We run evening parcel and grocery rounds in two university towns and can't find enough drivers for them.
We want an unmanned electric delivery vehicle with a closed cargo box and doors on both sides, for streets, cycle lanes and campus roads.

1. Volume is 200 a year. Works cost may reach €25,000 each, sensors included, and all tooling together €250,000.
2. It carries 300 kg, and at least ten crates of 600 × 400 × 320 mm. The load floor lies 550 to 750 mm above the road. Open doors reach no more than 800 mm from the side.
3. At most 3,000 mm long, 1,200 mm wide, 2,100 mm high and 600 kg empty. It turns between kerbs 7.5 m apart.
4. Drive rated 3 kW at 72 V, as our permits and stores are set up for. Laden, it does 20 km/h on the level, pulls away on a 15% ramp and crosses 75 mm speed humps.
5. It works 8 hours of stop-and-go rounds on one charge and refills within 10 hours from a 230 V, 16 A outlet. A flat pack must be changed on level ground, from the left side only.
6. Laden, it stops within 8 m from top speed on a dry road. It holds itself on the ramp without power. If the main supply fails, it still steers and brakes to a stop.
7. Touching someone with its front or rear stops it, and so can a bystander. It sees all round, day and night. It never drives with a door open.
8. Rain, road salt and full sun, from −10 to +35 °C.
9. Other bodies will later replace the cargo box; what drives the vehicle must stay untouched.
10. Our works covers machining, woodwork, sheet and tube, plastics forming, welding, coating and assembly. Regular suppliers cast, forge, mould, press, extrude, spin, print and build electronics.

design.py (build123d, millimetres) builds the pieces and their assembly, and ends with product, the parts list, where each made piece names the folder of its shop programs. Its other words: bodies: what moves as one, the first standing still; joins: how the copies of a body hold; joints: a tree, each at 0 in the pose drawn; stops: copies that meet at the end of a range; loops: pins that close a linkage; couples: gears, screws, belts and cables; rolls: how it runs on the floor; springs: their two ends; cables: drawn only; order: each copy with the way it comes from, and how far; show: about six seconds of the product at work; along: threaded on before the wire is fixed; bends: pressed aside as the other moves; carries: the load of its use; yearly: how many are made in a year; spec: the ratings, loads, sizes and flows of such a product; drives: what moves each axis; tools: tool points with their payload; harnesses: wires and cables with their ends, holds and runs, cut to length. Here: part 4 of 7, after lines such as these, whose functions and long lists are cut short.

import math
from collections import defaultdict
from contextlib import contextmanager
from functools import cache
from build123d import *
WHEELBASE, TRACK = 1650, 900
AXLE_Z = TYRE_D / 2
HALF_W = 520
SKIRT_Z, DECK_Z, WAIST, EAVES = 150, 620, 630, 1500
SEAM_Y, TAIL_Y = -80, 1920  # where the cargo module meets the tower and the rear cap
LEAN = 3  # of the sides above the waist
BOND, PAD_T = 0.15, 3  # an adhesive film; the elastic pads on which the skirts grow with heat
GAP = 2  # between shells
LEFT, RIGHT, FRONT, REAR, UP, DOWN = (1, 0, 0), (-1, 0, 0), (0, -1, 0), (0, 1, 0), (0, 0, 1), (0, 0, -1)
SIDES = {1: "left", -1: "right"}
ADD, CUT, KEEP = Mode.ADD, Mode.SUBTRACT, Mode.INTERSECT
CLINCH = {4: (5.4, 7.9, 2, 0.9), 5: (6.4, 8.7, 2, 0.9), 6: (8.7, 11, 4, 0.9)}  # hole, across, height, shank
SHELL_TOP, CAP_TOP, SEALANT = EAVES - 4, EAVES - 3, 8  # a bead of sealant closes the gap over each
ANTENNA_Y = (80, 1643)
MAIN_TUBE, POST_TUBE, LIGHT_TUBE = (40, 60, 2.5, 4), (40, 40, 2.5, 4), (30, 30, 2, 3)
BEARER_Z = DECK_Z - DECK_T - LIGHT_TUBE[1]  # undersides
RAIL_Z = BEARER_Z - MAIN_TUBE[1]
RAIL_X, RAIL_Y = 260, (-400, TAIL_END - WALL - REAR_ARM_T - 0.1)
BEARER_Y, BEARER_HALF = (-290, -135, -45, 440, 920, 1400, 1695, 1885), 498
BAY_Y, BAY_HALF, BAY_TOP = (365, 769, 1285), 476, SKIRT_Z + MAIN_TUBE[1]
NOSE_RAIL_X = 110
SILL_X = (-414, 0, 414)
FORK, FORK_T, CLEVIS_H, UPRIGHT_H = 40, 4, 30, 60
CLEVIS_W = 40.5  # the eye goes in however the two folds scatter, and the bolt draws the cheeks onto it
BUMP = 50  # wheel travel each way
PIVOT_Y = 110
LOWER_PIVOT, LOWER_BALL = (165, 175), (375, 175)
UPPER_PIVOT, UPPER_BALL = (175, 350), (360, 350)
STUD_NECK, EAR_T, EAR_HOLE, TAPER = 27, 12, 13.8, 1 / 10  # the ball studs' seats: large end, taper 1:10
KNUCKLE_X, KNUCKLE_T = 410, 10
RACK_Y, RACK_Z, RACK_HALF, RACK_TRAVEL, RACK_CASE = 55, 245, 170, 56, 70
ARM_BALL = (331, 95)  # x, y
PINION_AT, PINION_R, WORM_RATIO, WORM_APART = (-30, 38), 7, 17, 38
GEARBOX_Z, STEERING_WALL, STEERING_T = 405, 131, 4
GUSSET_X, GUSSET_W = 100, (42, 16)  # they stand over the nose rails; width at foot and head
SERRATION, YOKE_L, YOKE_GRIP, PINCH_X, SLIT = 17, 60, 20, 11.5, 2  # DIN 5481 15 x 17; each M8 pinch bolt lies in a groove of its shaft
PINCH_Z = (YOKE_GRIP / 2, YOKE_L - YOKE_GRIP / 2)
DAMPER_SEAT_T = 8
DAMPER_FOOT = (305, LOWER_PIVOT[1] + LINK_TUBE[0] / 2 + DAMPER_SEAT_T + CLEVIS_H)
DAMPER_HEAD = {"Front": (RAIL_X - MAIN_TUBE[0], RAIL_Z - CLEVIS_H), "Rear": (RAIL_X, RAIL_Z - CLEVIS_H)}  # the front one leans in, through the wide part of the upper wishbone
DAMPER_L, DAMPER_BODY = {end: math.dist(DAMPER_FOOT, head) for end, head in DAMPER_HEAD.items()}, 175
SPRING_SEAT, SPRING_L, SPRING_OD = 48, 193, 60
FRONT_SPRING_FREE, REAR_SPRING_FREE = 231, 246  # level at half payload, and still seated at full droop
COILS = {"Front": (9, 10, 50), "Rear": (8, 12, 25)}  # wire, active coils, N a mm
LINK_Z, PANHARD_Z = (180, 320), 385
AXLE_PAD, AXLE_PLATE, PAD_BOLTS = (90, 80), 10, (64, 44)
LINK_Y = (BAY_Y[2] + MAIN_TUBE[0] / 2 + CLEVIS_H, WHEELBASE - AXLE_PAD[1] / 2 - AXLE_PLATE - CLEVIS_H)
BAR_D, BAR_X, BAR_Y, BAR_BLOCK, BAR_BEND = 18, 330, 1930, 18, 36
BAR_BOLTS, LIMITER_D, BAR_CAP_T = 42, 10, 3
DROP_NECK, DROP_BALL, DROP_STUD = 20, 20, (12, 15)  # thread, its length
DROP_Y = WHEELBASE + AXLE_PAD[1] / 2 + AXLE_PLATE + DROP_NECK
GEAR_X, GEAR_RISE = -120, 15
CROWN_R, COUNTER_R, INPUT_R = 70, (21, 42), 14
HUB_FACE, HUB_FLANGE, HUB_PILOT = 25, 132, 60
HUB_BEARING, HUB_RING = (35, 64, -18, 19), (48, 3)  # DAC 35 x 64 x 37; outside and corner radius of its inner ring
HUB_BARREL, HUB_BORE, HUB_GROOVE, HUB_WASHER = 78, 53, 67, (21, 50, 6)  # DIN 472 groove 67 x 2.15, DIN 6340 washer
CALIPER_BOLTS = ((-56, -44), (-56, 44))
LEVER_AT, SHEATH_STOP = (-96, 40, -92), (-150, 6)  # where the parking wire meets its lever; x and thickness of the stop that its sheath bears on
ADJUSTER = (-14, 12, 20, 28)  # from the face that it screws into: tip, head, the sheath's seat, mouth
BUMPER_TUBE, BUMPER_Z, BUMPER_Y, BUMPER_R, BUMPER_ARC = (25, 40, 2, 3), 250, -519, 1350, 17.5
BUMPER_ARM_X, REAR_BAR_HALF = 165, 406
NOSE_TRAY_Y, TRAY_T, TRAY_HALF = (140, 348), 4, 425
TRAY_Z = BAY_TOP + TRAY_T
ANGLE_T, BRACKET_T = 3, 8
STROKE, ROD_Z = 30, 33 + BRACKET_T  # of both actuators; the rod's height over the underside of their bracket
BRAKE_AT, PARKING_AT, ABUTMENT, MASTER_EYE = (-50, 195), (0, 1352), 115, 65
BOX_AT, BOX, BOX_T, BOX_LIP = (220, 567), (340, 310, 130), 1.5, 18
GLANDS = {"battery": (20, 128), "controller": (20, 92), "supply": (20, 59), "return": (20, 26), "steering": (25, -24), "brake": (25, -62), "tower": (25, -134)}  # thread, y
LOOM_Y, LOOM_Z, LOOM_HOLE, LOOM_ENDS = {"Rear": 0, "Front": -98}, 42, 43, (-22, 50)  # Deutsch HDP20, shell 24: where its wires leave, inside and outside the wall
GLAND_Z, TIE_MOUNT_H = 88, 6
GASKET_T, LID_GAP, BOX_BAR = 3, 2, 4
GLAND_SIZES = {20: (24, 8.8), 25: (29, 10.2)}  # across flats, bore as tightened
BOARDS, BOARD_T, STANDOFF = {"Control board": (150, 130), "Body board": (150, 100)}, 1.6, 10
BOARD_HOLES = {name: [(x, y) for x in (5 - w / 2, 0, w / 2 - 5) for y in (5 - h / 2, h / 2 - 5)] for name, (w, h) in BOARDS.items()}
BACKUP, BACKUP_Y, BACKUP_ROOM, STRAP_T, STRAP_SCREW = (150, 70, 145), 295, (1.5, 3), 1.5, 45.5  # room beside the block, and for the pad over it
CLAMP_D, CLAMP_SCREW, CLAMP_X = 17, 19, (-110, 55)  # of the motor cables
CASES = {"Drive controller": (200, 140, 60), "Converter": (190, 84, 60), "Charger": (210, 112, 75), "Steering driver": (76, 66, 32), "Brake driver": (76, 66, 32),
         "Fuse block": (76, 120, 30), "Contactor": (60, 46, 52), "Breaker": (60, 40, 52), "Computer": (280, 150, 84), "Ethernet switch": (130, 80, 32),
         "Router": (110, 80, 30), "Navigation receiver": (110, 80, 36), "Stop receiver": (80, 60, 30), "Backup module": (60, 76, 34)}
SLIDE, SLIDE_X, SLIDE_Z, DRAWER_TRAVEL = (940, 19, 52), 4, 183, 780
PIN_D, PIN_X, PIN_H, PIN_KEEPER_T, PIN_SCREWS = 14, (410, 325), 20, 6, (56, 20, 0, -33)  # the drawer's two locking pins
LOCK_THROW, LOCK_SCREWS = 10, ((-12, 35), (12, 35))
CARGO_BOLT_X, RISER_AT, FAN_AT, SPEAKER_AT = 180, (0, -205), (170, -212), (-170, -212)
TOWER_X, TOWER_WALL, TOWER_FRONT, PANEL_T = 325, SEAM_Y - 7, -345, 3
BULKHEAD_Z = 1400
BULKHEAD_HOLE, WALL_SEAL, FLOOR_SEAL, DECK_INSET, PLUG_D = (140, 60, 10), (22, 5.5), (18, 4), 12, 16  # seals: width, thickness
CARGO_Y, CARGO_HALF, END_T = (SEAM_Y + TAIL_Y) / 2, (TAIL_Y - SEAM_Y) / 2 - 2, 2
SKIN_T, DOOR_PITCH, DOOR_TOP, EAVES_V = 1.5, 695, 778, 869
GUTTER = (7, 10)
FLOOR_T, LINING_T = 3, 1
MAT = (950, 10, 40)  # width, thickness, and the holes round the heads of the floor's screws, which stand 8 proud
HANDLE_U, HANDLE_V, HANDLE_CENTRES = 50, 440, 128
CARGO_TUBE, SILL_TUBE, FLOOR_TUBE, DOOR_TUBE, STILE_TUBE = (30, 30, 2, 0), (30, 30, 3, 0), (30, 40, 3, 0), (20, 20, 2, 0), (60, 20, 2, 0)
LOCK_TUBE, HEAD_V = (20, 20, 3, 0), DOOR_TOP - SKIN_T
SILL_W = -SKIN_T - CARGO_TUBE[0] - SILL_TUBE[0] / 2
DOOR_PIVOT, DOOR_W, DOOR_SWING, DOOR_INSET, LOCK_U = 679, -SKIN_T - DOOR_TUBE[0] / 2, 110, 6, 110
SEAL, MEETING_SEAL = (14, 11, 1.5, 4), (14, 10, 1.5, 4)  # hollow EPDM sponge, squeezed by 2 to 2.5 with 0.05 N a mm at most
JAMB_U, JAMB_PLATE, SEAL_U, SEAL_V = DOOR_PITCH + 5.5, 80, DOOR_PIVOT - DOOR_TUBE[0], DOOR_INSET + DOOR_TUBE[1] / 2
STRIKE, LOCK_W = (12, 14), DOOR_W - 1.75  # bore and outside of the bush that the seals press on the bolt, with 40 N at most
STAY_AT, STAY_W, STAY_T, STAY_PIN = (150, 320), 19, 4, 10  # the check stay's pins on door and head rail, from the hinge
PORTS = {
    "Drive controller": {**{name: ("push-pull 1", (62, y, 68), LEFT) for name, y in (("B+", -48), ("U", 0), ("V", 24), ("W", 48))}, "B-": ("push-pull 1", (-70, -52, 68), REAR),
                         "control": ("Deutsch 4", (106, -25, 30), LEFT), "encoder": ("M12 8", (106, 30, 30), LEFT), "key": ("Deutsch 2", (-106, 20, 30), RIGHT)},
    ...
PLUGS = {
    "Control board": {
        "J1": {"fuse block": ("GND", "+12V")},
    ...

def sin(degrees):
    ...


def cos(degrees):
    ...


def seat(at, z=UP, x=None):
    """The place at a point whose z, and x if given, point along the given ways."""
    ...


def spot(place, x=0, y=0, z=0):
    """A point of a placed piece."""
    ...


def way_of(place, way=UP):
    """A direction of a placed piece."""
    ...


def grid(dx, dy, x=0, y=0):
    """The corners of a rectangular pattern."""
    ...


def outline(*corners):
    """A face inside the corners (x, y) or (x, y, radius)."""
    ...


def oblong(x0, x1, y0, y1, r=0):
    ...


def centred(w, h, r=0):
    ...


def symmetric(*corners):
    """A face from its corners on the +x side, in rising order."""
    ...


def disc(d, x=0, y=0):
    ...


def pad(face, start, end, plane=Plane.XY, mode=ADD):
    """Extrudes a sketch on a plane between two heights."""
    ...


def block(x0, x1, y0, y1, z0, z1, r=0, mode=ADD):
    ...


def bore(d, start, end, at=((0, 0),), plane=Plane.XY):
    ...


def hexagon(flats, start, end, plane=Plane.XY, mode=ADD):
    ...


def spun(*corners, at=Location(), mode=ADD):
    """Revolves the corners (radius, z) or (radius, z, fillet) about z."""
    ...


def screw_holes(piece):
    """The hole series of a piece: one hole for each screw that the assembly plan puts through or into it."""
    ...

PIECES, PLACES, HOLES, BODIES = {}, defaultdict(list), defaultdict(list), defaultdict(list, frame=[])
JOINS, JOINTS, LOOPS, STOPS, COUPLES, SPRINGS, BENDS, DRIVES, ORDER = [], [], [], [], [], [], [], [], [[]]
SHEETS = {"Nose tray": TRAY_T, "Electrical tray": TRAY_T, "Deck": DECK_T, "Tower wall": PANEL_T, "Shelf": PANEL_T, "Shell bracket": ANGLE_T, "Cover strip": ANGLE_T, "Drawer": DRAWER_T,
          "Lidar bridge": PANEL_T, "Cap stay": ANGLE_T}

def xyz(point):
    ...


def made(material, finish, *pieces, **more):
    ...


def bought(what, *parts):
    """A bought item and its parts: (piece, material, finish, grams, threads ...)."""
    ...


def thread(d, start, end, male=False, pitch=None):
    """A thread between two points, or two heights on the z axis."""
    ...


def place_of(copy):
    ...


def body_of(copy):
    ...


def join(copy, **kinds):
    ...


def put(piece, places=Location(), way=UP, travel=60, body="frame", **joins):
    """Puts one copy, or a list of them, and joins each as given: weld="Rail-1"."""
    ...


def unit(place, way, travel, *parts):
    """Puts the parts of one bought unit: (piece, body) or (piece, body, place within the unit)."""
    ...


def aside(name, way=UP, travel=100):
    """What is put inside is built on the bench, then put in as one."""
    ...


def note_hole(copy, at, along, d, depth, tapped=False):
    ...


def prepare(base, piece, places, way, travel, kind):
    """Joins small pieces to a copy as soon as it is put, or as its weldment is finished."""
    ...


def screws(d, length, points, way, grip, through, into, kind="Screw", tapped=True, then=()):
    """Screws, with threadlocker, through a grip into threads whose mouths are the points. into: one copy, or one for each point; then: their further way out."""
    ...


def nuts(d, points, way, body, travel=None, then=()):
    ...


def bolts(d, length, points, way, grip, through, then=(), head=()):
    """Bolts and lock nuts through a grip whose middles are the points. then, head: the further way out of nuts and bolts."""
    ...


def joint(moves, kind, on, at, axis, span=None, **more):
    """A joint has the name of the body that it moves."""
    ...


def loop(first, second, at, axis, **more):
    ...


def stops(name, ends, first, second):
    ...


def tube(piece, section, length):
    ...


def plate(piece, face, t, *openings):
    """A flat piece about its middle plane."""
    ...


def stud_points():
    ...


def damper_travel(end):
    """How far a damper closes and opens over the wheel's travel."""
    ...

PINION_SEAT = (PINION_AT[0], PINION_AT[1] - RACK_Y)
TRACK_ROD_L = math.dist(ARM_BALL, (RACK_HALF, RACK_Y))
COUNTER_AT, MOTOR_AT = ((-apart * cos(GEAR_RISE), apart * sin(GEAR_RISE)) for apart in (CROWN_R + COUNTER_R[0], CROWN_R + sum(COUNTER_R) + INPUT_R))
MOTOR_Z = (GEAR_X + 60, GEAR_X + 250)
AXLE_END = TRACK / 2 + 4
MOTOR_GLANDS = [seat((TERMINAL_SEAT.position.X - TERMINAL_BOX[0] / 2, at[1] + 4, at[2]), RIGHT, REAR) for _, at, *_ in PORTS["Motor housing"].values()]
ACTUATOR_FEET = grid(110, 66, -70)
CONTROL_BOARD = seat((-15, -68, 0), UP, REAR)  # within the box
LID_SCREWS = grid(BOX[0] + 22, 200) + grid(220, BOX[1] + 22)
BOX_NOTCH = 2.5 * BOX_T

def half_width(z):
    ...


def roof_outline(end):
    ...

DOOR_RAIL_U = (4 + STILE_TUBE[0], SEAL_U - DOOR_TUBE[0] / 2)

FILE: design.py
def make_cargo_post():
    return tube("Cargo post", CARGO_TUBE, EAVES_V - CARGO_TUBE[0])


def make_corner_sill():  # it closes the floor behind a side panel
    return tube("Corner sill", CARGO_TUBE, CARGO_HALF - JAMB_U - 2 * CARGO_TUBE[0])


def make_hinge_stile():
    return tube("Hinge stile", DOOR_TUBE, DOOR_TOP - 2 * DOOR_INSET)


def make_left_lock_stile():
    return tube("Left lock stile", STILE_TUBE, DOOR_TOP - 2 * DOOR_INSET)


def make_right_lock_stile():
    return tube("Right lock stile", STILE_TUBE, DOOR_TOP - 2 * DOOR_INSET)


def make_door_rail():
    return tube("Door rail", DOOR_TUBE, DOOR_RAIL_U[1] - DOOR_RAIL_U[0])


def make_lock_rail():
    return tube("Lock rail", LOCK_TUBE, DOOR_RAIL_U[1] - DOOR_RAIL_U[0])


def make_sill_seal():
    return tube("Sill seal", SEAL, 2 * SEAL_U + SEAL[0])


def make_jamb_seal():
    return tube("Jamb seal", SEAL, DOOR_TOP - 2 * SEAL_V - SEAL[0])


def make_jamb_plate():
    return plate("Jamb plate", centred(JAMB_PLATE, HEAD_V - 2 * SILL_TUBE[1] - 2 * BOND), FLOOR_T)


def make_meeting_seal():
    return tube("Meeting seal", MEETING_SEAL, DOOR_TOP - 2 * DOOR_INSET)


def make_head_flashing():
    """It roofs the gap from the head rail to the gutter, and leaves room for the hinges."""
    rail_face, hinge = SILL_W + SILL_TUBE[0] / 2, DOOR_PIVOT - 16
    face = symmetric((JAMB_U - 1, rail_face - SILL_TUBE[0]), (JAMB_U - 1, rail_face), (hinge, rail_face, 2), (hinge, -SKIN_T))
    return plate("Head flashing", face, SKIN_T, *[disc(10, e * LOCK_U, LOCK_W) for e in SIDES])


def stay_reach(swing):
    """From the stay's pin on the door to that on the head rail: along the wall away from the hinge, and outward."""
    return Vector(STAY_AT[1] - STAY_AT[0] * cos(swing), SILL_W - DOOR_W - STAY_AT[0] * sin(swing))


def make_door_stay():
    shut, wide, r = stay_reach(0).length, stay_reach(DOOR_SWING).length, STAY_PIN / 2 + 0.2
    return plate("Door stay", oblong(-STAY_W / 2, wide + 16, -STAY_W / 2, STAY_W / 2, 9.4), STAY_T, disc(2 * r), oblong(shut - 9, wide + STAY_PIN / 2, -r, r, r - 0.2))


def make_stay_pin():  # ISO 7379, 10 x 10
    with BuildPart() as part:
        spun((0, -13), (4, -13), (4, 0), (STAY_PIN / 2, 0), (STAY_PIN / 2, STAY_PIN), (8, STAY_PIN), (8, STAY_PIN + 7), (0, STAY_PIN + 7))
        hexagon(5, STAY_PIN + 3, STAY_PIN + 7, mode=CUT)
    return part.part


def make_gutter():
    with BuildPart() as part:
        pad(centred(*GUTTER), -CARGO_HALF, CARGO_HALF)
    return part.part


def make_door_skin():
    return plate("Door skin", centred(DOOR_PITCH - 2 * GAP, DOOR_TOP - 2 * GAP, 2), SKIN_T)


def make_door_lining():  # it closes the door to a box that does not twist
    stay, top = DOOR_PIVOT - STAY_AT[0], DOOR_TOP - DOOR_INSET
    return plate("Door lining", oblong(DOOR_RAIL_U[0] - STILE_TUBE[0], SEAL_U + DOOR_TUBE[0] / 2, DOOR_INSET, top, 2), LINING_T,
                 oblong(stay - 130, stay + 50, top - 82, top - LOCK_TUBE[1], 6), *[disc(11, HANDLE_U, HANDLE_V + k * HANDLE_CENTRES / 2) for k in SIDES])


def make_side_panel():
    return plate("Side panel", centred(CARGO_HALF - DOOR_PITCH - GAP, DOOR_TOP - 2 * GAP, 2), SKIN_T)


def make_header():
    return plate("Header", centred(2 * CARGO_HALF, EAVES_V - DOOR_TOP - GUTTER[1], 2), SKIN_T)


def make_cargo_floor():
    return plate("Cargo floor", centred(964, 2 * CARGO_HALF - 2, 4), FLOOR_T)


def make_cargo_mat():
    w, t, hole = MAT
    return plate("Cargo mat", centred(w, 2 * CARGO_HALF - 16, 4), t, *[disc(hole, s * CARGO_BOLT_X, y - CARGO_Y) for s in SIDES for y in CARGO_BOLT_Y])


def make_cargo_ceiling():
    return plate("Cargo ceiling", roof_outline(1), SKIN_T, *[disc(60, 0, y) for y in ANTENNA_Y])


def rail_bead(v, inner, outer, top):
    """Sealant under the rim of a sheet at z = top: on the rails of both side walls, at v between two w, and along both end walls."""
    (x0, z0), (x1, z1) = ((HALF_W - v * sin(LEAN) + w * cos(LEAN), WAIST + v * cos(LEAN) + w * sin(LEAN)) for w in (inner, outer))
    with BuildPart() as part:
        pad(symmetric((x0, top - SEALANT), (x0, z0), (x1, z1), (x1, top)), -CARGO_HALF, CARGO_HALF, Plane.XZ)
        block(-x0, x0, SEALANT - CARGO_HALF, CARGO_HALF - SEALANT, top - SEALANT, top, mode=CUT)
    return part.part

def make_floor_bead():
    return rail_bead(SILL_TUBE[1], SILL_W - SILL_TUBE[0] / 2, SILL_W + 10, DECK_Z + FLOOR_TUBE[1])


def make_eaves_bead():
    return rail_bead(EAVES_V, -SKIN_T - CARGO_TUBE[0], 0, EAVES - SKIN_T)


def end_wall(piece, *openings):
    return plate(piece, symmetric(*[(half_width(z), z, 2) for z in (WAIST + 1, EAVES - 2)]), END_T, *openings)


def make_front_wall():
    return end_wall("Front wall", Pos(0, BULKHEAD_Z) * centred(*BULKHEAD_HOLE))


def make_rear_wall():
    return end_wall("Rear wall")


def make_hinge_leaf():
    """Its pin points along z into the door, its plate along y over the rail."""
    with BuildPart() as part:
        block(-20, 20, -6.3, 55, -3, 0, 4)
        spun((0, 0), (4, 0), (4, 25), (3, 26), (0, 26))
        screw_holes("Hinge leaf")
    return part.part


def make_hinge_socket():
    inside = DOOR_TUBE[0] - 2 * DOOR_TUBE[2] + 0.08  # pressed into the stile
    with BuildPart() as part:
        pad(centred(DOOR_TUBE[0], DOOR_TUBE[0], 1), 0.1, DOOR_INSET)
        pad(centred(inside, inside, 1), DOOR_INSET, 34)
        chamfer(part.faces().sort_by(Axis.Z)[-1].edges(), 0.8)
        bore(8.1, 0, 28)
    return part.part


def make_handle():
    half = HANDLE_CENTRES / 2
    with BuildPart() as part:
        pad(symmetric((half + 7, 0), (half + 7, 20, 9)) - symmetric((half - 7, 0), (half - 7, 15, 4)), -8, 8, Plane.YZ)
        pad(centred(22, HANDLE_CENTRES + 18, 4), 0, 2)  # back plate
        pad(outline((-half - 8, 0), (32 - half, 0), (32 - half, 22, 8), (-half - 8, 22, 10)), -10, 10, Plane.YZ)  # heel
        screw_holes("Handle")
    return part.part


STEEL, STRONG_STEEL, ALUMINIUM, EXTRUDED = "mild steel S235", "structural steel S355", "aluminium 5052-H32", "aluminium 6063-T6"
BLACK, SILVER = "black paint", "#d6d5db paint"

# ---- 1. The welded frame
made(STEEL, BLACK, "Top rail", "Top cross", "Tail cross", "Deck bearer", "Cargo bearer", "Tower bearer", "Bay cross", "Bay post", "Bay sill", "Nose rail", "Panhard post",
     "Upright", "Clevis", "Steering bracket", "Steering gusset", "Damper bearer")
made(STRONG_STEEL, BLACK, "Tail post")
RAIL_MID, BAY_MID = RAIL_Z + MAIN_TUBE[1] / 2, SKIRT_Z + MAIN_TUBE[1] / 2
REAR_DAMPER_Y = WHEELBASE + AXLE_PAD[1] / 2 + AXLE_PLATE + CLEVIS_H
CARGO_BOLT_Y = (BEARER_Y[2], BEARER_Y[4], BEARER_Y[7])
bay_cross = [put("Bay cross", seat((0, BAY_Y[0], BAY_MID), LEFT, REAR))]
sills = put("Bay sill", [seat((x, (BAY_Y[0] + BAY_Y[1]) / 2, BAY_TOP - LIGHT_TUBE[1] / 2), REAR, LEFT) for x in SILL_X], weld=bay_cross[0])
bay_cross.append(put("Bay cross", seat((0, BAY_Y[1], BAY_MID), RIGHT, FRONT), weld=sills))
nose_rail = {s: put("Nose rail", seat((s * NOSE_RAIL_X, (BAY_Y[0] - PIVOT_Y - MAIN_TUBE[0]) / 2, BAY_MID), REAR, LEFT), weld=bay_cross[0]) for s in SIDES}
steering_bracket = put("Steering bracket", seat((0, 0, BAY_TOP), UP, REAR), weld=list(nose_rail.values()))
put("Steering gusset", [seat((s * GUSSET_X, STEERING_WALL, BAY_TOP + STEERING_T), RIGHT, FRONT) for s in SIDES], FRONT, weld=steering_bracket)
upright = {(s, e): put("Upright", seat((s * (NOSE_RAIL_X + MAIN_TUBE[0] / 2), e * PIVOT_Y, (RAIL_Z + LOWER_PIVOT[1] - 18) / 2), UP, (0, -s, 0)), weld=nose_rail[s])
           for s in SIDES for e in SIDES}
post = {(s, k): put("Bay post", Pos(s * RAIL_X, BAY_Y[k], (BAY_TOP + RAIL_Z) / 2), weld=bay_cross[k]) for s in SIDES for k in (0, 1)}
rail = {s: put("Top rail", seat((s * RAIL_X, sum(RAIL_Y) / 2, RAIL_MID), REAR, LEFT), weld=[post[s, 0], post[s, 1]]) for s in SIDES}
post |= {(s, 2): put("Bay post", Pos(s * RAIL_X, BAY_Y[2], (BAY_TOP + RAIL_Z) / 2), DOWN, weld=rail[s]) for s in SIDES}
bay_cross.append(put("Bay cross", seat((0, BAY_Y[2], BAY_MID), LEFT, REAR), DOWN, weld=[post[s, 2] for s in SIDES]))
top_cross = {y: put("Top cross", seat((0, y, RAIL_MID), LEFT, REAR), weld=[*rail.values(), *(upright[s, e] for s, e in upright if e * PIVOT_Y == y)])
             for y in (RAIL_Y[0] + 30, -PIVOT_Y, PIVOT_Y, *BAY_Y)}
damper_bearer = {s: put("Damper bearer", seat((s * DAMPER_HEAD["Front"][0], 0, RAIL_MID), REAR, LEFT), weld=[rail[s], top_cross[-PIVOT_Y], top_cross[PIVOT_Y]]) for s in SIDES}
tail_cross = put("Tail cross", seat((0, RAIL_Y[1] - MAIN_TUBE[0] / 2, RAIL_MID), LEFT, REAR), weld=list(rail.values()))
tail_posts = put("Tail post", [seat((s * BUMPER_ARM_X, RAIL_Y[1] - MAIN_TUBE[0] / 2, (RAIL_Z + BUMPER_Z - BUMPER_TUBE[1] / 2) / 2), UP, REAR) for s in SIDES], DOWN, weld=tail_cross)
bearer = {y: put("Tower bearer" if y < SEAM_Y else "Cargo bearer" if y in CARGO_BOLT_Y else "Deck bearer", seat((0, y, BEARER_Z + LIGHT_TUBE[1] / 2), LEFT, REAR), weld=list(rail.values()))
          for y in BEARER_Y}
damper_head = {(s, end): put("Clevis", seat((s * DAMPER_HEAD[end][0], y, RAIL_Z), DOWN, pin), DOWN, weld=on[s])
               for s in SIDES for end, y, pin, on in (("Front", 0, REAR, damper_bearer), ("Rear", REAR_DAMPER_Y + DAMPER_FOOT[0] - RAIL_X, LEFT, rail))}
link_root = {(s, z): put("Clevis", seat((s * RAIL_X, LINK_Y[0] - CLEVIS_H, z), REAR, LEFT), REAR, weld=post[s, 2] if z > BAY_TOP else bay_cross[2]) for s in SIDES for z in LINK_Z}
panhard_post = put("Panhard post", Pos(RAIL_X, WHEELBASE, (RAIL_Z + PANHARD_Z + CLEVIS_H) / 2), DOWN, weld=rail[1])
panhard_root = put("Clevis", seat((RAIL_X, WHEELBASE, PANHARD_Z + CLEVIS_H), DOWN, REAR), DOWN, weld=panhard_post)
bought("ribbed plastic cap for 40 x 60 x 2.5 tube", ("Tube cap", "PA6", "black plastic", 13))
for s in SIDES:  # the rails' sawn ends under the nose
    for on, at in ((nose_rail[s], (s * NOSE_RAIL_X, -PIVOT_Y - MAIN_TUBE[0] / 2, BAY_MID)), (rail[s], (s * RAIL_X, RAIL_Y[0], RAIL_MID))):
        put("Tube cap", seat(at, FRONT, LEFT), FRONT, 30, press=on)

# ---- 2. Steering gear and front suspension
bought("steering rack and pinion set, 44 mm a turn, serrated shaft DIN 5481 15 x 17, with absolute angle sensor, bellows and inner track rods",
       ("Rack housing", "aluminium", "aluminium", 1100), ("Rack bar", "steel", "steel", 1000), ("Steering pinion", "steel", "steel", 165), ("Pinion bearing", "steel", "steel", 22),
       ("Upper pinion bearing", "steel", "steel", 39), ("Rack bellows", "rubber", "black rubber", 25), ("Track rod", "steel", "blackened steel", 210, thread(14, TRACK_ROD_L - 90, TRACK_ROD_L - 36, True, 1.5)))
bought("steering motor 12 V 300 W for short duty, with worm gearbox 17:1, serrated shaft DIN 5481 15 x 17", ("Steering gearbox", "aluminium", "aluminium", 1100), ("Worm wheel", "steel", "bronze", 450),
       ("Steering stator", "steel", BLACK, 1700), ("Steering rotor", "steel", "copper", 900))
bought("steering universal joint with two pinch yokes, serrated DIN 5481 15 x 17", ("Steering joint", "steel", "zinc steel", 300))
RACK_SEAT, WORM_SEAT = Pos(0, RACK_Y, RACK_Z), Pos(*PINION_AT, GEARBOX_Z)
rod_way = {s: Vector(s * (ARM_BALL[0] - RACK_HALF), ARM_BALL[1] - RACK_Y).normalized() for s in SIDES}
rack_housing, rack_bar, pinion, *_ = unit(
    RACK_SEAT, [(0, 0, 5), (0, -20, 0), (700, 0, 0)], 0, ("Rack housing", "frame"), ("Rack bar", "steering"), ("Steering pinion", "pinion", Pos(*PINION_SEAT)),
    ("Pinion bearing", "frame", Pos(*PINION_SEAT, -22)), ("Upper pinion bearing", "frame", Pos(*PINION_SEAT, 32)), *[("Rack bellows", "frame", seat((0, 0, 0), (s, 0, 0))) for s in SIDES],
    *[("Track rod", f"{side} track rod", seat((s * RACK_HALF, 0, 0), rod_way[s])) for s, side in SIDES.items()])
screws(8, 16, [(x, y, BAY_TOP + STEERING_T) for x, y in grid(104, 56, 0, RACK_Y)], DOWN, STEERING_T, steering_bracket, rack_housing, "Bolt")
steering_joint = put("Steering joint", seat((*PINION_AT, RACK_Z + 70), UP, FRONT), UP, 30, "pinion")
gearbox, worm_wheel, steering_stator, steering_rotor = unit(WORM_SEAT, [(0, 0, 25), (0, -500, 0)], 0, ("Steering gearbox", "frame"), ("Worm wheel", "pinion"),
                                                            ("Steering stator", "frame"), ("Steering rotor", "worm"))
screws(8, 16, [(x, STEERING_WALL, z) for x, z in grid(72, 36, PINION_AT[0], GEARBOX_Z)], REAR, STEERING_T, steering_bracket, gearbox, "Bolt")
screws(8, 30, [spot(place_of(steering_joint), PINCH_X, SLIT / 2, z) for z in PINCH_Z], RIGHT, 15 + SLIT / 2, steering_joint, steering_joint, "Bolt")
join(steering_joint, clamp=[pinion, worm_wheel])
joint("steering", "slide", "frame", RACK_SEAT.position, LEFT, [-RACK_TRAVEL, RACK_TRAVEL])
stops("steering", (-RACK_TRAVEL, RACK_TRAVEL), rack_bar, rack_housing)
joint("pinion", "hinge", "frame", (*PINION_AT, RACK_Z), UP)
joint("worm", "hinge", "frame", spot(WORM_SEAT, WORM_APART), FRONT)
COUPLES += [{"follows": "pinion", "drive": "steering", "ratio": -math.degrees(1 / PINION_R), "between": [pinion, rack_bar], "unit": True},
            {"follows": "worm", "drive": "pinion", "ratio": WORM_RATIO, "between": [steering_rotor, worm_wheel], "unit": True}]
DRIVES.append({"joint": "steering", "by": [steering_stator, steering_rotor], "rated": 3500, "peak": 4000, "speed": 60})
BENDS += [[f"Rack bellows-{k}", rack_bar] for k in (1, 2)]

made(STRONG_STEEL, BLACK, "Pivot eye", "Ball cup", "Knuckle plate", "Lower ear", "Upper ear", "Left steering arm", "Right steering arm", "Stub axle", "Lower leg", "Upper leg",
     "Damper seat", "Trailing link", "Panhard rod")
made(STEEL, BLACK, "Link plate", "Damper plate", "Riser plate", "Panhard riser")
made("steel C45", "zinc steel", "Front hub")
bought("spherical rubber-metal suspension bush 10 x 28 x 32", ("Bush shell", "steel", "blackened steel", 40), ("Bush core", "steel", "zinc steel", 35))
bought("knurled press-in ball joint 34 mm with flange and boot, M12 stud", ("Ball joint housing", "steel", "zinc steel", 140), ("Ball joint stud", "steel", "blackened steel", 110, thread(12, 36, 56, True)))
bought("track rod end M14 x 1.5 with boot, M12 stud", ("Rod end housing", "steel", "blackened steel", 170, thread(14, (62, 0, 0), (28, 0, 0), pitch=1.5)),
       ("Rod end stud", "steel", "blackened steel", 110, thread(12, 36, 56, True)))
bought("sealed double-row wheel bearing DAC35640037, 35 x 64 x 37", ("Hub bearing inner", "bearing steel", "steel", 200), ("Hub bearing outer", "bearing steel", "steel", 220))
bought("bore circlip DIN 472 64 x 2, groove 67 x 2.15", ("Hub circlip", "spring steel", "blackened steel", 12))
bought("hardened washer DIN 6340 for M20, 21 x 50 x 6", ("Hub washer", "steel", "zinc steel", 75))
bought("self-locking hub nut M20 x 1.5", ("Hub nut", "steel", "zinc steel", 60, thread(20, 0, 18, pitch=1.5)))
bought("knurled wheel stud M12 x 1.5", ("Wheel stud", "steel", "blackened steel", 42, thread(12, HUB_FACE + 2, 54, True, 1.5)))
bought("brake disc 190 x 10, 4 x 100", ("Brake disc", "cast iron", "dark grey paint", 1900))
bought("floating brake caliper with pads, 32 mm piston", ("Front caliper", "cast iron", "dark grey paint", 1300))
bought("floating brake caliper with pads, parking lever and sheath bracket, 32 mm piston", ("Rear caliper", "cast iron", "dark grey paint", 1850))
PIECES["Hub circlip"]["flexible"] = True
PIECES["Rod nut"] = {"bought": "ISO4035 M14x1.5"}
for end, free in zip(COILS, (FRONT_SPRING_FREE, REAR_SPRING_FREE)):
    bought(f"{end.lower()} coil-over damper, {DAMPER_L[end]:.0f} mm between bushed eyes, with bump buffer and {COILS[end][2]} N/mm spring, free length {free}",
           (f"{end} damper body", "steel", BLACK, 800), (f"{end} damper rod", "steel", "chrome", 500), (f"{end} spring", "spring steel", BLACK, 800))


def press_bushes(eyes, body, cores):
    """The shell of each bush sits in its eye; its core is clamped by the bolt of the body that it turns on."""
    for eye, core in zip(eyes, cores):
        join(unit(place_of(eye), way_of(place_of(eye)), 40, ("Bush shell", body), ("Bush core", core))[0], press=eye)


def pivot_bolt(clevis, way):
    bolts(10, 55, [spot(place_of(clevis), z=CLEVIS_H)], way, CLEVIS_W, clevis)


def wishbone(s, level, pivot, ball, stud_way, path):
    body, out, knuckle = f"{SIDES[s]} {level.lower()} wishbone", (s, 0, 0), f"{SIDES[s]} knuckle"
    centre, foot = (s * ball[0], 0, ball[1]), None
    with aside(body, path):
        cup = put("Ball cup", Pos(centre), body=body)
        legs = [put(f"{level} leg", seat((s * pivot[0], e * PIVOT_Y, pivot[1]), (0, 0, -s * e), out), body=body, weld=cup) for e in SIDES]
        eyes = [put("Pivot eye", seat(place_of(leg).position, (0, e, 0)), (-s, 0, 0), body=body, weld=leg) for e, leg in zip(SIDES, legs)]
        if level == "Lower":
            top = DAMPER_FOOT[1] - CLEVIS_H
            base = put("Damper seat", seat((s * DAMPER_FOOT[0], 0, top - DAMPER_SEAT_T / 2), UP, (0, -s, 0)), body=body, weld=legs)
            foot = put("Clevis", seat((s * DAMPER_FOOT[0], 0, top), UP, REAR), body=body, weld=base)
        press_bushes(eyes, body, ["frame"] * 2)
        housing, stud = unit(seat(centre, stud_way), -Vector(stud_way), 80, ("Ball joint housing", body), ("Ball joint stud", knuckle))
        join(housing, press=cup)
    for e in SIDES:
        bolts(10, 55, [(s * pivot[0], e * PIVOT_Y, pivot[1])], (0, e, 0), FORK, upright[s, e])
    joint(body, "hinge", "frame", (s * pivot[0], PIVOT_Y, pivot[1]), (0, -s, 0))
    return body, centre, foot


def coil_over(s, end, foot, way, pin):
    head, name = damper_head[s, end], f"{SIDES[s]} {end.lower()} damper"
    low, high = (spot(place_of(clevis), z=CLEVIS_H) for clevis in (foot, head))
    place = seat(low, high - low, pin)
    barrel, rod, spring = unit(place, way, 150, (f"{end} damper body", name), (f"{end} damper rod", name + " rod"), (f"{end} spring", name, Pos(0, 0, SPRING_SEAT)))
    for clevis in (foot, head):
        pivot_bolt(clevis, pin)
    joint(name + " rod", "hinge" if end == "Front" else "ball", "frame", high, pin)
    joint(name, "slide", name + " rod", spot(place, z=DAMPER_BODY), way_of(place, DOWN))
    loop(name, body_of(foot), low, pin, **({} if end == "Front" else {"type": "ball"}))
    SPRINGS.append({"copy": spring, "from": [name, xyz(spot(place, z=SPRING_SEAT))], "to": [name + " rod", xyz(spot(place, z=SPRING_SEAT + SPRING_L))]})
    return barrel, rod


def wheel_seat(s, y):
    return seat((s * TRACK / 2, y, AXLE_Z), (s, 0, 0), REAR)


def brake(s, y, end, carrier):
    place = wheel_seat(s, y)
    put("Brake disc", place, (s, 0, 0), 80, f"{SIDES[s]} {end.lower()} wheel")
    copy = put(f"{end} caliper", place, FRONT, 70, body_of(carrier))
    screws(10, 25, [spot(place, x, z, KNUCKLE_X + KNUCKLE_T / 2 - TRACK / 2) for x, z in CALIPER_BOLTS], (-s, 0, 0), KNUCKLE_T, carrier, copy, "Bolt")


for s, side in SIDES.items():
    out, knuckle, wheel, hub_seat = (s, 0, 0), f"{side} knuckle", f"{side} front wheel", wheel_seat(s, 0)
    arm_ball = Vector(s * ARM_BALL[0], ARM_BALL[1], RACK_Z)
    put("Rod nut", seat(arm_ball - rod_way[s] * 69, rod_way[s]), rod_way[s], 40, f"{side} track rod")
    unit(seat(arm_ball, UP, -rod_way[s]), rod_way[s], 40, ("Rod end housing", f"{side} track rod"), ("Rod end stud", knuckle))
    lower, lower_ball, foot = wishbone(s, "Lower", LOWER_PIVOT, LOWER_BALL, UP, [(s * 300, 0, 0)])
    swing = round(math.degrees(math.asin(BUMP / (LOWER_BALL[0] - LOWER_PIVOT[0]))), 2)
    JOINTS[-1]["range"] = [-swing, swing]
    stops(lower, (-swing, swing), *coil_over(s, "Front", foot, [(-s * 130, 0, 0), (0, 0, 50), (0, 10, 0), (0, 0, 400)], REAR))
    with aside(knuckle, [(0, 0, 35), (s * 150, 0, 0)]):
        carrier = put("Knuckle plate", seat((s * KNUCKLE_X, 0, AXLE_Z), LEFT, REAR), body=knuckle)
        stub = put("Stub axle", hub_seat, out, 30, knuckle, weld=carrier)
        for piece, x, y, z, up in ((f"{side.title()} steering arm", *ARM_BALL, RACK_Z, 1), ("Lower ear", LOWER_BALL[0], 0, LOWER_BALL[1], 1), ("Upper ear", UPPER_BALL[0], 0, UPPER_BALL[1], -1)):
            put(piece, seat((s * x, y, z + up * (STUD_NECK + EAR_T / 2)), (0, 0, up), out), (-s, 0, 0), 30, knuckle, weld=carrier)
    nuts(12, [Vector(ball) + (0, 0, STUD_NECK + EAR_T) for ball in (lower_ball, arm_ball)], UP, knuckle, 19)
    upper, upper_ball, _ = wishbone(s, "Upper", UPPER_PIVOT, UPPER_BALL, DOWN, [(0, 0, 45), (s * 300, 0, 0)])
    nuts(12, [Vector(upper_ball) - (0, 0, STUD_NECK + EAR_T)], DOWN, knuckle, 19)
    with aside(f"{side} hub", out, 100):
        hub = put("Front hub", hub_seat, body=wheel)
        put("Wheel stud", [hub_seat * Pos(*p) for p in stud_points()], (-s, 0, 0), 60, wheel, press=hub)
        join(unit(hub_seat, (-s, 0, 0), 60, ("Hub bearing outer", wheel), ("Hub bearing inner", knuckle))[0], press=hub)
        put("Hub circlip", hub_seat * Pos(0, 0, HUB_BEARING[2] - 2.05), (-s, 0, 0), 20, wheel, snap=hub)
    put("Hub washer", hub_seat * Pos(0, 0, HUB_BEARING[3]), out, 40, knuckle)
    put("Hub nut", hub_seat * Pos(0, 0, HUB_BEARING[3] + HUB_WASHER[2]), out, 40, knuckle)
    brake(s, 0, "Front", carrier)
    joint(knuckle, "ball", lower, lower_ball, (Vector(upper_ball) - lower_ball).normalized())
    joint(f"{side} track rod", "ball", "steering", (s * RACK_HALF, RACK_Y, RACK_Z), rod_way[s])
    joint(wheel, "hinge", knuckle, hub_seat.position, LEFT)
    loop(upper, knuckle, upper_ball, UP, type="ball")
    loop(f"{side} track rod", knuckle, arm_ball, UP, type="ball")

# ---- 3. Rear axle, links and stabiliser
bought("electric rear axle: 72 V 3 kW permanent-magnet motor with spring brake and encoder, two-stage helical gearbox 10:1, differential",
       ("Axle case", "steel", BLACK, 14000), ("Left half shaft", "steel", "steel", 3300), ("Right half shaft", "steel", "steel", 2600), ("Differential", "steel", "steel", 3300),
       ("Countershaft", "steel", "steel", 1150), ("Drive rotor", "steel", "steel", 4300), ("Drive stator", "copper", "copper", 6500),
       ("Motor housing", "aluminium", "aluminium", 2500, *[thread(20, place.position, spot(place, z=-9), pitch=1.5) for place in MOTOR_GLANDS]),
       ("Motor brake", "steel", "zinc steel", 2300), ("Motor encoder", "aluminium", "black plastic", 120), ("Gear bearing", "bearing steel", "steel", 45),
       ("Differential bearing", "bearing steel", "steel", 190), ("Axle bearing", "bearing steel", "steel", 130), ("Axle seal", "rubber NBR", "black rubber", 12),
       ("Axle stud", "steel", "blackened steel", 42, thread(12, HUB_FACE + 2, 54, True, 1.5)))
made("alloy steel 42CrMo4", BLACK, "Stabiliser")
made("acetal (POM)", "black plastic", "Stabiliser block")
made(STEEL, "zinc steel", "Stabiliser cap")
bought("knurled compression limiter M6 x 18, outside 10", ("Limiter", "steel", "zinc steel", 6))  # drawn without its knurl
bought("stabiliser drop link with two ball studs M12, class 10.9, with thread patch", ("Drop link", "steel", BLACK, 300),
       ("Drop link stud", "steel", "zinc steel", 65, thread(DROP_STUD[0], DROP_NECK, DROP_NECK + DROP_STUD[1], True)))
AXLE, AXLE_SEAT = "rear axle", seat((0, WHEELBASE, AXLE_Z), LEFT, REAR)
link_end, damper_foot, damper_plate = {}, {}, {}
with aside(AXLE, DOWN, 400):
    axle_case, left_shaft, right_shaft, differential, countershaft, drive_rotor, drive_stator, *_ = unit(
        AXLE_SEAT, UP, 60, ("Axle case", AXLE), *[(f"{side.title()} half shaft", f"{side} rear wheel", AXLE_SEAT.inverse() * wheel_seat(s, WHEELBASE)) for s, side in SIDES.items()],
        ("Differential", "differential", Pos(0, 0, GEAR_X)), ("Countershaft", "countershaft", Pos(*COUNTER_AT, GEAR_X)), ("Drive rotor", "drive rotor", Pos(*MOTOR_AT)),
        ("Drive stator", AXLE, Pos(*MOTOR_AT)), ("Motor housing", AXLE, Pos(*MOTOR_AT)), *[(piece, AXLE, Pos(*MOTOR_AT, MOTOR_Z[1])) for piece in ("Motor brake", "Motor encoder")],
        *[("Axle stud", f"{side} rear wheel", AXLE_SEAT.inverse() * wheel_seat(s, WHEELBASE) * Pos(*p)) for s, side in SIDES.items() for p in stud_points()],
        ("Gear bearing", AXLE, Pos(*MOTOR_AT, MOTOR_Z[1] - 8.5)), *[("Gear bearing", AXLE, Pos(*at, GEAR_X + s * 45.5)) for at in (COUNTER_AT, MOTOR_AT) for s in SIDES],
        *[(piece, AXLE, Pos(0, 0, z)) for s in SIDES for piece, z in (("Differential bearing", GEAR_X + s * 47.5), ("Axle bearing", s * (AXLE_END - 16.5)), ("Axle seal", s * (AXLE_END - 3.5)))])
    for s in SIDES:
        x, reach = s * RAIL_X, AXLE_PAD[1] / 2
        brake(s, WHEELBASE, "Rear", axle_case)
        with aside(f"{SIDES[s]} link bracket", FRONT, 30):
            bracket = put("Link plate", seat((x, WHEELBASE - reach - AXLE_PLATE / 2, AXLE_Z), FRONT, LEFT), body=AXLE)
            link_end |= {(s, z): put("Clevis", seat((x, LINK_Y[1] + CLEVIS_H, z), FRONT, LEFT), FRONT, body=AXLE, weld=bracket) for z in LINK_Z}
        screws(10, 20, [(u, WHEELBASE - reach, z) for u, z in grid(*PAD_BOLTS, x, AXLE_Z)], FRONT, AXLE_PLATE, bracket, axle_case, "Bolt")
        with aside(f"{SIDES[s]} damper bracket", REAR, 30):
            damper_plate[s] = put("Damper plate", seat((x, WHEELBASE + reach + AXLE_PLATE / 2, AXLE_Z), (0, -s, 0), (s, 0, 0)), body=AXLE)
            damper_foot[s] = put("Clevis", seat((x, REAR_DAMPER_Y - CLEVIS_H, DAMPER_FOOT[1]), REAR, LEFT), REAR, body=AXLE, weld=damper_plate[s])
        screws(10, 20, [(u, WHEELBASE + reach, z) for u, z in grid(*PAD_BOLTS, x, AXLE_Z)], REAR, AXLE_PLATE, damper_plate[s], axle_case, "Bolt")
    with aside("panhard bracket", UP, 30):
        bracket = put("Riser plate", Pos(-RAIL_X, WHEELBASE, AXLE_Z + reach + AXLE_PLATE / 2), body=AXLE)
        riser = put("Panhard riser", Pos(-RAIL_X, WHEELBASE, (AXLE_Z + reach + AXLE_PLATE + PANHARD_Z - CLEVIS_H) / 2), body=AXLE, weld=bracket)
        panhard_end = put("Clevis", seat((-RAIL_X, WHEELBASE, PANHARD_Z - CLEVIS_H), UP, REAR), body=AXLE, weld=riser)
    screws(10, 20, [(e * PAD_BOLTS[0] / 2 - RAIL_X, WHEELBASE, AXLE_Z + reach) for e in SIDES], UP, AXLE_PLATE, bracket, axle_case, "Bolt")


def link(body, piece, root, end, way, pin):
    """A tube with two bushed eyes, from a clevis of the frame to one of the axle. Gives its pivot on the axle."""
    start, finish = (spot(place_of(clevis), z=CLEVIS_H) for clevis in (root, end))
    with aside(body, way, 50):
        bar = put(piece, seat(start, finish - start, pin), body=body)
        eyes = [put("Pivot eye", seat(a, pin), (a - b).normalized(), body=body, weld=bar) for a, b in ((start, finish), (finish, start))]
        press_bushes(eyes, body, ["frame", AXLE])
    for clevis in (root, end):
        pivot_bolt(clevis, pin)
    joint(body, "ball", "frame", start, pin)
    return finish


for k, (s, z) in enumerate(link_root):
    name = f"{SIDES[s]} {'lower' if z < AXLE_Z else 'upper'} link"
    pivot = link(name, "Trailing link", link_root[s, z], link_end[s, z], DOWN if z < AXLE_Z else UP, (s, 0, 0))
    if k:
        loop(name, AXLE, pivot, LEFT, type="ball")
    else:
        joint(AXLE, "ball", name, pivot, LEFT)
loop("panhard rod", AXLE, link("panhard rod", "Panhard rod", panhard_root, panhard_end, [(0, 0, 5)], REAR), REAR, type="ball")
for s in SIDES:
    stops(f"{SIDES[s]} rear damper", damper_travel("Rear"), *coil_over(s, "Rear", damper_foot[s], REAR, (s, 0, 0)))
    JOINTS[-1]["range"] = damper_travel("Rear")
BAR_Z = RAIL_Z - BAR_BLOCK
for s, side in SIDES.items():
    place = seat((s * BAR_X, DROP_Y, AXLE_Z), FRONT, UP)
    unit(place, REAR, 20, ("Drop link", f"{side} drop link"), ("Drop link stud", AXLE), ("Drop link stud", "stabiliser", Pos(BAR_Z - AXLE_Z, 0) * Rot(0, 180, 0)))
    note_hole(damper_plate[s], spot(place, z=DROP_NECK), FRONT, DROP_STUD[0], AXLE_PLATE, True)
put("Stabiliser", Pos(0, BAR_Y, BAR_Z), [(0, 55, 0), (0, 0, -100)], body="stabiliser")
for s in SIDES:
    points = [Vector(s * RAIL_X, BAR_Y + e * BAR_BOLTS / 2, BAR_Z) for e in SIDES]
    for half, back, x, way in (("upper", UP, REAR, [(-s * 60, 0, 0), (0, 0, 40), (0, 20, 0)]), ("lower", DOWN, FRONT, DOWN)):
        with aside(f"{SIDES[s]} {half} stabiliser block", way, 60):
            bearing = put("Stabiliser block", seat((s * RAIL_X, BAR_Y, BAR_Z), LEFT, x))
            put("Limiter", [seat(point, back) for point in points], back, 20, press=bearing)
        for point in points:
            note_hole(bearing, point + Vector(back) * BAR_BLOCK, -Vector(back), LIMITER_D, BAR_BLOCK)
    keep = put("Stabiliser cap", seat((s * RAIL_X, BAR_Y, BAR_Z - BAR_BLOCK - BAR_CAP_T / 2), UP, REAR), DOWN)
    screws(6, 50, [point + (0, 0, BAR_BLOCK) for point in points], DOWN, 2 * BAR_BLOCK + BAR_CAP_T, keep, rail[s], "Bolt")
joint("stabiliser", "hinge", "frame", (RAIL_X, BAR_Y, BAR_Z), LEFT)
for s, side in SIDES.items():
    joint(f"{side} drop link", "ball", "stabiliser", (s * BAR_X, DROP_Y, BAR_Z), REAR)
    loop(f"{side} drop link", AXLE, (s * BAR_X, DROP_Y, AXLE_Z), REAR, type="ball")
for s, side in SIDES.items():
    joint(f"{side} rear wheel", "hinge", AXLE, wheel_seat(s, WHEELBASE).position, LEFT)
DRIVES.append({"joint": "differential", "by": [drive_stator, drive_rotor], "rated": 104, "peak": 425, "speed": 1590, "brake": True})
for name, at in (("differential", (0, 0)), ("countershaft", COUNTER_AT), ("drive rotor", MOTOR_AT)):
    joint(name, "hinge", AXLE, spot(AXLE_SEAT, *at, GEAR_X), LEFT)
# In a bend the bevel gears let the half shafts turn at different speeds: both follow the cage
COUPLES += [*[{"follows": body_of(shaft), "drive": "differential", "ratio": 1, "between": [shaft, differential], "unit": True} for shaft in (left_shaft, right_shaft)],
            {"follows": "countershaft", "drive": "differential", "ratio": -CROWN_R / COUNTER_R[0], "between": [countershaft, differential], "unit": True},
            {"follows": "drive rotor", "drive": "countershaft", "ratio": -COUNTER_R[1] / INPUT_R, "between": [drive_rotor, countershaft], "unit": True}]


# ---- 4. Brake actuators
made(STEEL, BLACK, "Nose tray", "Brake bracket", "Parking bracket", "Socket plate", "Drawer", "Drawer front", "Pin keeper")
made(STEEL, "zinc steel", "Brake link", "Equaliser", "Battery strap", "Battery frame")
bought("servo linear actuator 12 V 250 W, ball screw, 2000 N, 100 mm/s, stroke 30, with position sensor", ("Brake actuator", "aluminium", "aluminium", 1900), ("Brake actuator rod", "steel", "chrome", 170))
bought("self-locking linear actuator 12 V 40 W, 1000 N, 20 mm/s, stroke 30", ("Parking actuator", "aluminium", "aluminium", 1300), ("Parking actuator rod", "steel", "chrome", 170))
bought("tandem brake master cylinder 19 mm with reservoir, M10 x 1 ports", ("Master cylinder", "aluminium", "aluminium", 600), ("Master piston", "steel", "steel", 190))
bought("Bowden cable adjuster M8 for a 7 mm sheath", ("Cable adjuster", "steel", "zinc steel", 19, thread(8, ADJUSTER[1], ADJUSTER[0], True)))
PIECES["Adjuster nut"] = {"bought": "ISO4035 M8"}
nose_tray = put("Nose tray", Pos(0, 0, BAY_TOP + TRAY_T / 2), [(0, 0, 60), (0, -4, 0), (800, 0, 0)])
screws(6, 16, [(s * NOSE_RAIL_X, y, BAY_TOP) for s in SIDES for y in (255, 332)], UP, TRAY_T, nose_tray, [nose_rail[s] for s in SIDES for _ in "ab"])
BRAKE_SEAT, PARKING_SEAT = Pos(*BRAKE_AT, TRAY_Z + ROD_Z), Pos(*PARKING_AT, BAY_TOP + ROD_Z)
with aside("brake unit"):
    brake_bracket = put("Brake bracket", Pos(*BRAKE_AT, TRAY_Z))
    master, piston = unit(BRAKE_SEAT * Pos(ABUTMENT + BRACKET_T, 0), LEFT, 80, ("Master cylinder", "frame"), ("Master piston", "brake"))
    screws(8, 20, [spot(place_of(master), 0, y) for y in (-30, 30)], RIGHT, BRACKET_T, brake_bracket, master, "Bolt")
brake_actuator, brake_rod = unit(BRAKE_SEAT, UP, 60, ("Brake actuator", "frame"), ("Brake actuator rod", "brake"))
screws(6, 25, [spot(BRAKE_SEAT, x, y, -ROD_Z) for x, y in ACTUATOR_FEET], UP, BRACKET_T + 5, [brake_actuator, brake_bracket], nose_tray, "Cap screw")
brake_links = put("Brake link", [BRAKE_SEAT * Pos((22 + MASTER_EYE) / 2, 0, e * 6) for e in SIDES], REAR, body="brake")
for x in (22, MASTER_EYE):
    bolts(6, 25, [spot(BRAKE_SEAT, x)], UP, 16, brake_links, [(0, 70, 0)])


def adjuster(place, on, t, then=()):
    """A sheath's stop, screwed into a wall of thickness t and locked by its nut."""
    way, body = way_of(place), body_of(on)
    note_hole(on, place.position, -way, 8, t, True)
    with aside(f"adjuster {len(PLACES['Cable adjuster']) + 1}", [way * 16, *then]):
        put("Cable adjuster", place, body=body)
        put("Adjuster nut", place, -way, 20, body)
    return place


with aside("parking unit", [(0, 0, 100), (0, -220, 0)]):
    parking_bracket = put("Parking bracket", Pos(PARKING_AT[0], PARKING_AT[1] - 20, BAY_TOP))
    parking_actuator, parking_rod = unit(PARKING_SEAT, UP, 60, ("Parking actuator", "frame"), ("Parking actuator rod", "parking brake", Pos(STROKE, 0)))
    screws(6, 12, [spot(PARKING_SEAT, x, y, BRACKET_T - ROD_Z) for x, y in ACTUATOR_FEET], UP, 5, parking_actuator, parking_bracket)
    equaliser = put("Equaliser", PARKING_SEAT * Pos(STROKE + 22, 0, 6), body="parking brake")  # it rocks on its bolt to share the pull; drawn fast
    bolts(6, 20, [spot(PARKING_SEAT, STROKE + 22, 0, 2)], UP, 12, equaliser)
    frame_stop = {s: adjuster(PARKING_SEAT * seat((ABUTMENT + BRACKET_T, s * 22, 6), LEFT), parking_bracket, BRACKET_T) for s in SIDES}
screws(6, 20, [(x, BAY_Y[2], BAY_TOP) for x in (-120, -25, 85)], UP, BRACKET_T, parking_bracket, bay_cross[2], then=[(0, -100, 0)])
wheel_stop = {s: adjuster(wheel_seat(s, WHEELBASE) * seat((SHEATH_STOP[0], s * LEVER_AT[1], LEVER_AT[2]), RIGHT), f"Rear caliper-{k}", SHEATH_STOP[1], [(s * 200, 0, 0)])
              for k, s in enumerate(SIDES, 1)}
joint("brake", "slide", "frame", BRAKE_SEAT.position, LEFT, [0, STROKE])
joint("parking brake", "slide", "frame", PARKING_SEAT.position, RIGHT, [0, STROKE])
stops("brake", (0, STROKE), brake_rod, brake_actuator)
stops("parking brake", (0, STROKE), parking_rod, parking_actuator)
DRIVES += [{"joint": "brake", "by": [brake_actuator, brake_rod], "rated": 2000, "peak": 2500, "speed": 100},
           {"joint": "parking brake", "by": [parking_actuator, parking_rod], "rated": 1000, "peak": 1200, "speed": 20, "brake": True}]

# ---- 5. Electrical tray and box
made(ALUMINIUM, "aluminium", "Electrical tray", "Skirt bracket", "Sill bracket", "Cover strip", "Fascia bracket", "Shell bracket", "Fascia stay", "Shelf", "Mast bracket",
     "Lidar bridge", "Camera bracket", "Screen bracket", "Cargo floor", "Cap stay")
made("steel DC01", "grey paint", "Electrical box", "Box corner lip", "Box lid")
made(STEEL, "grey paint", "Box corner bar")
made("foam", "black rubber", "Box gasket")
made("copper", "copper", "Busbar")
made("FR4", "green plastic", "Control board", "Body board")
for name, what, finish, grams in (
        ("Drive controller", "traction motor controller 72 V, 60 A, 200 A peak, CAN, with a key input that feeds its logic and precharge resistor, torque-off input and touch-proof power sockets, IP67", "aluminium", 2300),
        ("Converter", "DC-DC converter 72 V to 13.8 V, 1000 W, IP67", "aluminium", 1700), ("Charger", "onboard charger 230 V to 72 V, 12 A, isolated, with mains fuse and earth stud, IP67", "aluminium", 2700),
        ("Steering driver", "DC servo driver 12 V, 30 A, CAN, with delayed torque-off input", BLACK, 220), ("Brake driver", "DC servo driver 12 V, 30 A, CAN, with sensor input", BLACK, 220),
        ("Fuse block", "blade fuse block 12 V with negative bus: 30, 30, 15 and 15 A", "black plastic", 240), ("Contactor", "sealed DC contactor 150 A with mirror contact, coil 12 V", "black plastic", 330),
        ("Backup module", "backup battery module 12 V 80 A with 2 A charger, ideal diode, load test, 9.5 V cut-off and remote switch input, IP67", "aluminium", 300),
        ("Breaker", "DC circuit breaker 96 V, 63 A", "black plastic", 200), ("Computer", "fanless driving computer 12 V 70 W with camera inputs and CAN", "dark grey paint", 3600),
        ("Ethernet switch", "Ethernet switch 12 V with power over Ethernet", "dark grey paint", 380), ("Router", "5G router 12 V with built-in aerials", "dark grey paint", 320),
        ("Navigation receiver", "two-antenna RTK satellite and inertial receiver, USB", "dark grey paint", 340), ("Stop receiver", "radio stop receiver 12 V, two safety relays", "yellow plastic", 160)):
    bought(what, (name, "PA6" if "plastic" in finish else "aluminium", finish, grams))
for name, stud in (("Breaker", "out"), ("Contactor", "in")):
    PIECES[name]["threads"].append(thread(6, PORTS[name][stud][1], Vector(PORTS[name][stud][1]) + (0, 0, 12), True))
for d in GLAND_SIZES:
    bought(f"cable gland M{d} x 1.5, nylon, {'for one cable' if d == 20 else 'with a multiple sealing insert for 2 to 5 wires'}, IP68", (f"Gland M{d}", "PA6", "black plastic", d / 2, thread(d, 0, -9, True, 1.5)))
    bought(f"lock nut M{d} x 1.5, nylon", (f"Gland nut M{d}", "PA6", "black plastic", 3, thread(d, 0, 5, pitch=1.5)))
bought("sealed bulkhead connector Deutsch HDP20, 47 ways, with a seal for each wire, panel gasket and bayonet plug, IP67",
       ("Loom socket", "PA6", "black plastic", 55, thread(LOOM_HOLE - 1, 0, -12, True, 1.5)), ("Loom plug", "PA6", "black plastic", 60))
bought("panel nut for Deutsch HDP20, shell 24", ("Loom nut", "PA6", "black plastic", 6, thread(LOOM_HOLE - 1, 0, 6, pitch=1.5)))
BACKUP_PLUS = Vector(PORTS["Backup battery"]["+"][1])
bought("high-rate AGM backup battery 12 V 12 Ah, 200 A cold cranking, 11 mOhm, with M6 studs", ("Backup battery", "ABS", "black plastic", 4600, thread(6, BACKUP_PLUS, BACKUP_PLUS + (0, 0, 12), True)))
bought("battery terminal fuse 80 A, M6", ("Terminal fuse", "PA6", "red plastic", 25, thread(6, 0, 13)))
bought("self-adhesive EPDM foam pad 56 x 40 x 4", ("Battery pad", "foam", "black rubber", 2))
bought("lid of the motor's terminal box, with moulded-in seal, IP67", ("Terminal lid", "aluminium", "aluminium", 95))
bought(f"rubber-lined steel cable clamp {CLAMP_D} mm, DIN 3016", ("Cable clamp", "steel", "zinc steel", 12))
bought("earthing weld stud M6 with collar", ("Earth stud", "mild steel S235", "copper", 12))
bought("round spacer M4 x 2, outside 8", ("Lid spacer", "aluminium", "aluminium", 0.2))
PIECES |= {"Standoff": {"bought": f"STANDOFF M3x{STANDOFF}"}, **{f"Clinch nut M{d}": {"bought": f"CLINCH M{d}"} for d in CLINCH}}

def mount(piece, place, on, under=()):
    """Screws a cased unit down by its flanges, and with it the sheet of the copy under it."""
    w, d, _ = CASES[piece]
    copy, sheet = put(piece, place, way_of(place), 140), BOX_T * len(under)
    points = grid(w + 14, d - 20) if w > 150 else [(s * (w / 2 + 7), 0) for s in SIDES]
    screws(5, 2 * math.ceil((3 + sheet + SHEETS[on[:-2]] + CLINCH[5][2]) / 2), [spot(place, x, y, -sheet) for x, y in points], way_of(place), 3 + sheet, [copy, *under], on)
    return copy


def fit_board(piece, place, sheet):
    """The place lies on the far face of the sheet that takes the standoffs."""
    way = way_of(place)
    standoffs = put("Standoff", [place * Pos(*p) for p in BOARD_HOLES[piece]], -way, 15, press=sheet)
    put(piece, place * Pos(0, 0, STANDOFF), way, 140)
    screws(3, 6, [spot(place, *p, STANDOFF) for p in BOARD_HOLES[piece]], way, BOARD_T, [], standoffs, tapped=False)


BOX_SEAT = Pos(*BOX_AT, TRAY_Z)
with aside("electrics", [(0, 0, 10), (-1000, 0, 0)]):
    tray = put("Electrical tray", Pos(0, 0, BAY_TOP + TRAY_T / 2))
    for name, x, y in (("Drive controller", -280, 670), ("Converter", -280, 553), ("Charger", -280, 450), ("Backup module", -100, 440)):
        mount(name, Pos(x, y, TRAY_Z), tray)
    with aside("box"):
        box = put("Electrical box", BOX_SEAT)
        for (x, y), angle in zip(grid(BOX[0] - 2 * BOX_NOTCH, BOX[1] - 2 * BOX_NOTCH), (180, 90, 270, 0)):
            corner = BOX_SEAT * Pos(x, y) * Rot(0, 0, angle)
            filler = put("Box corner bar", corner * Pos(BOX_BAR / 2, BOX_BAR / 2), way_of(corner, (1, 1, 0)), 40, weld=box)
            put("Box corner lip", corner * Pos(0, 0, BOX[2] - BOX_T / 2), weld=[box, filler])
        put("Clinch nut M4", [BOX_SEAT * seat((*p, BOX[2] - BOX_T), DOWN) for p in LID_SCREWS], DOWN, 10, press=box)
        fit_board("Control board", BOX_SEAT * CONTROL_BOARD, box)
        gland = {name: put(f"Gland M{d}", BOX_SEAT * seat((-BOX[0] / 2, y, GLAND_Z), RIGHT, UP), RIGHT, 20) for name, (d, y) in GLANDS.items()}
        for d, y in GLANDS.values():
            put(f"Gland nut M{d}", BOX_SEAT * seat((BOX_T - BOX[0] / 2, y, GLAND_Z), LEFT, UP), LEFT, 12)
        loom_connector = {}
        for name, y in LOOM_Y.items():
            place = BOX_SEAT * seat((-BOX[0] / 2, y, LOOM_Z), RIGHT, UP)
            loom_connector[name] = unit(place, RIGHT, 30, ("Loom socket", "frame"), ("Loom plug", "frame"))
            put("Loom nut", place * seat((0, 0, -BOX_T), DOWN), LEFT, 25)
    for name, x, y in (("Steering driver", 108, -38), ("Brake driver", 108, -112), ("Fuse block", 108, 80), ("Contactor", -30, 72), ("Breaker", -30, 124)):
        mount(name, BOX_SEAT * Pos(x, y, BOX_T), tray, [box])
    terminals = [spot(place_of(f"{name}-1"), *PORTS[name][stud][1]) for name, stud in (("Breaker", "out"), ("Contactor", "in"))]
    put("Busbar", Pos((terminals[0] + terminals[1]) / 2 + (0, 0, 1.5)))
    nuts(6, [p + (0, 0, 3) for p in terminals], UP, "frame")
screws(5, 16, [(x, BOX_AT[1] + e * 160, BAY_TOP) for x in SILL_X for e in SIDES], UP, TRAY_T, tray, [sill for sill in sills for _ in SIDES])
BACKUP_SEAT, STRAP_SEAT = (seat((0, BACKUP_Y, TRAY_Z), UP, x) for x in (RIGHT, REAR))
PAST_THE_CROSS = [(0, 0, 150), (0, -10, 0), (0, 0, 300)]
battery_frame = put("Battery frame", BACKUP_SEAT * Pos(0, 0, PANEL_T / 2), PAST_THE_CROSS)
put("Backup battery", BACKUP_SEAT)
with aside("battery strap", PAST_THE_CROSS):
    strap = put("Battery strap", STRAP_SEAT)
    put("Battery pad", STRAP_SEAT * Pos(0, 0, BACKUP[2] + BACKUP_ROOM[1]), DOWN, 110, glue=strap)
screws(5, 12, [spot(STRAP_SEAT, s * STRAP_SCREW) for s in SIDES], UP, PANEL_T + STRAP_T, [strap, battery_frame], nose_tray, then=PAST_THE_CROSS)
put("Terminal fuse", BACKUP_SEAT * Pos(BACKUP_PLUS))
prepare(post[-1, 0], "Earth stud", [seat((POST_TUBE[0] / 2 - RAIL_X, BAY_Y[0], 360), LEFT, DOWN)], LEFT, 20, "weld")
MOTOR_SEAT = place_of("Motor housing-1")
motor_glands = put("Gland M20", [MOTOR_SEAT * place for place in MOTOR_GLANDS], FRONT, 20, AXLE)
cable_clamps = put("Cable clamp", [seat((x, y, RAIL_Z), DOWN, FRONT) for x, y in zip(CLAMP_X, BAY_Y[1:])], [(0, 0, -10), (0, -40, 0)])
for clamp, y in zip(cable_clamps, BAY_Y[1:]):
    screws(6, 16, [spot(place_of(clamp), 0, CLAMP_SCREW)], DOWN, 2, clamp, top_cross[y], then=[(0, -40, 0)])

# ---- 6. Battery drawer
bought(f"heavy-duty three-member slide {SLIDE[0]} mm, travel {DRAWER_TRAVEL}, 120 kg a pair", ("Slide channel", "steel", "zinc steel", 1650), ("Slide runner", "steel", "zinc steel", 1900))
bought("lithium iron phosphate battery 72 V 100 Ah with management, thermistors, key-switched contactor, outlets fused at 20, 15 and 5 A, and blind-mate plug", ("Battery", "steel", "dark grey paint", 68000))
bought("floating blind-mate battery socket 200 A, sealed and touch-proof, flange with brass inserts", ("Battery socket", "PA6", "orange plastic", 450))
bought("gear-motor slam latch 12 V 0.8 A, 50 N, throw 10, spring return, with bolt switch and hand release", ("Lock case", "steel", "zinc steel", 130), ("Lock bolt", "steel", "chrome", 28))
bought(f"gear-motor locking pin {PIN_D} mm, 12 V 0.8 A, 50 N, throw 10, spring return, with switch and a pull knob with rest position, IP67",
       ("Pin lock", "steel", "zinc steel", 360), ("Locking pin", "steel", "chrome", 85))
bought("pack of slotted stainless shims 35 x 35 x 0.5", ("Slide shim", "stainless steel", "stainless steel", 17))
bought("flush pull 100 x 30 with rear flange", ("Flush pull", "ABS", "black plastic", 20))
made("ABS", SILVER, "Battery flap", "Service cover", "Left skirt", "Right skirt", "Tower shell", "Tower roof", "Cargo roof", "Rear roof", "Rear cap", "Rear valance")
made(ALUMINIUM, BLACK, "Belly plate")


def lock_joint(name, case_, bolt):
    joint(name, "slide", "frame", place_of(case_).position, way_of(place_of(case_), DOWN), [0, LOCK_THROW])
    stops(name, (0, LOCK_THROW), bolt, case_)
    DRIVES.append({"joint": name, "by": [case_, bolt], "rated": 50, "peak": 80, "speed": 30})


runner = {}
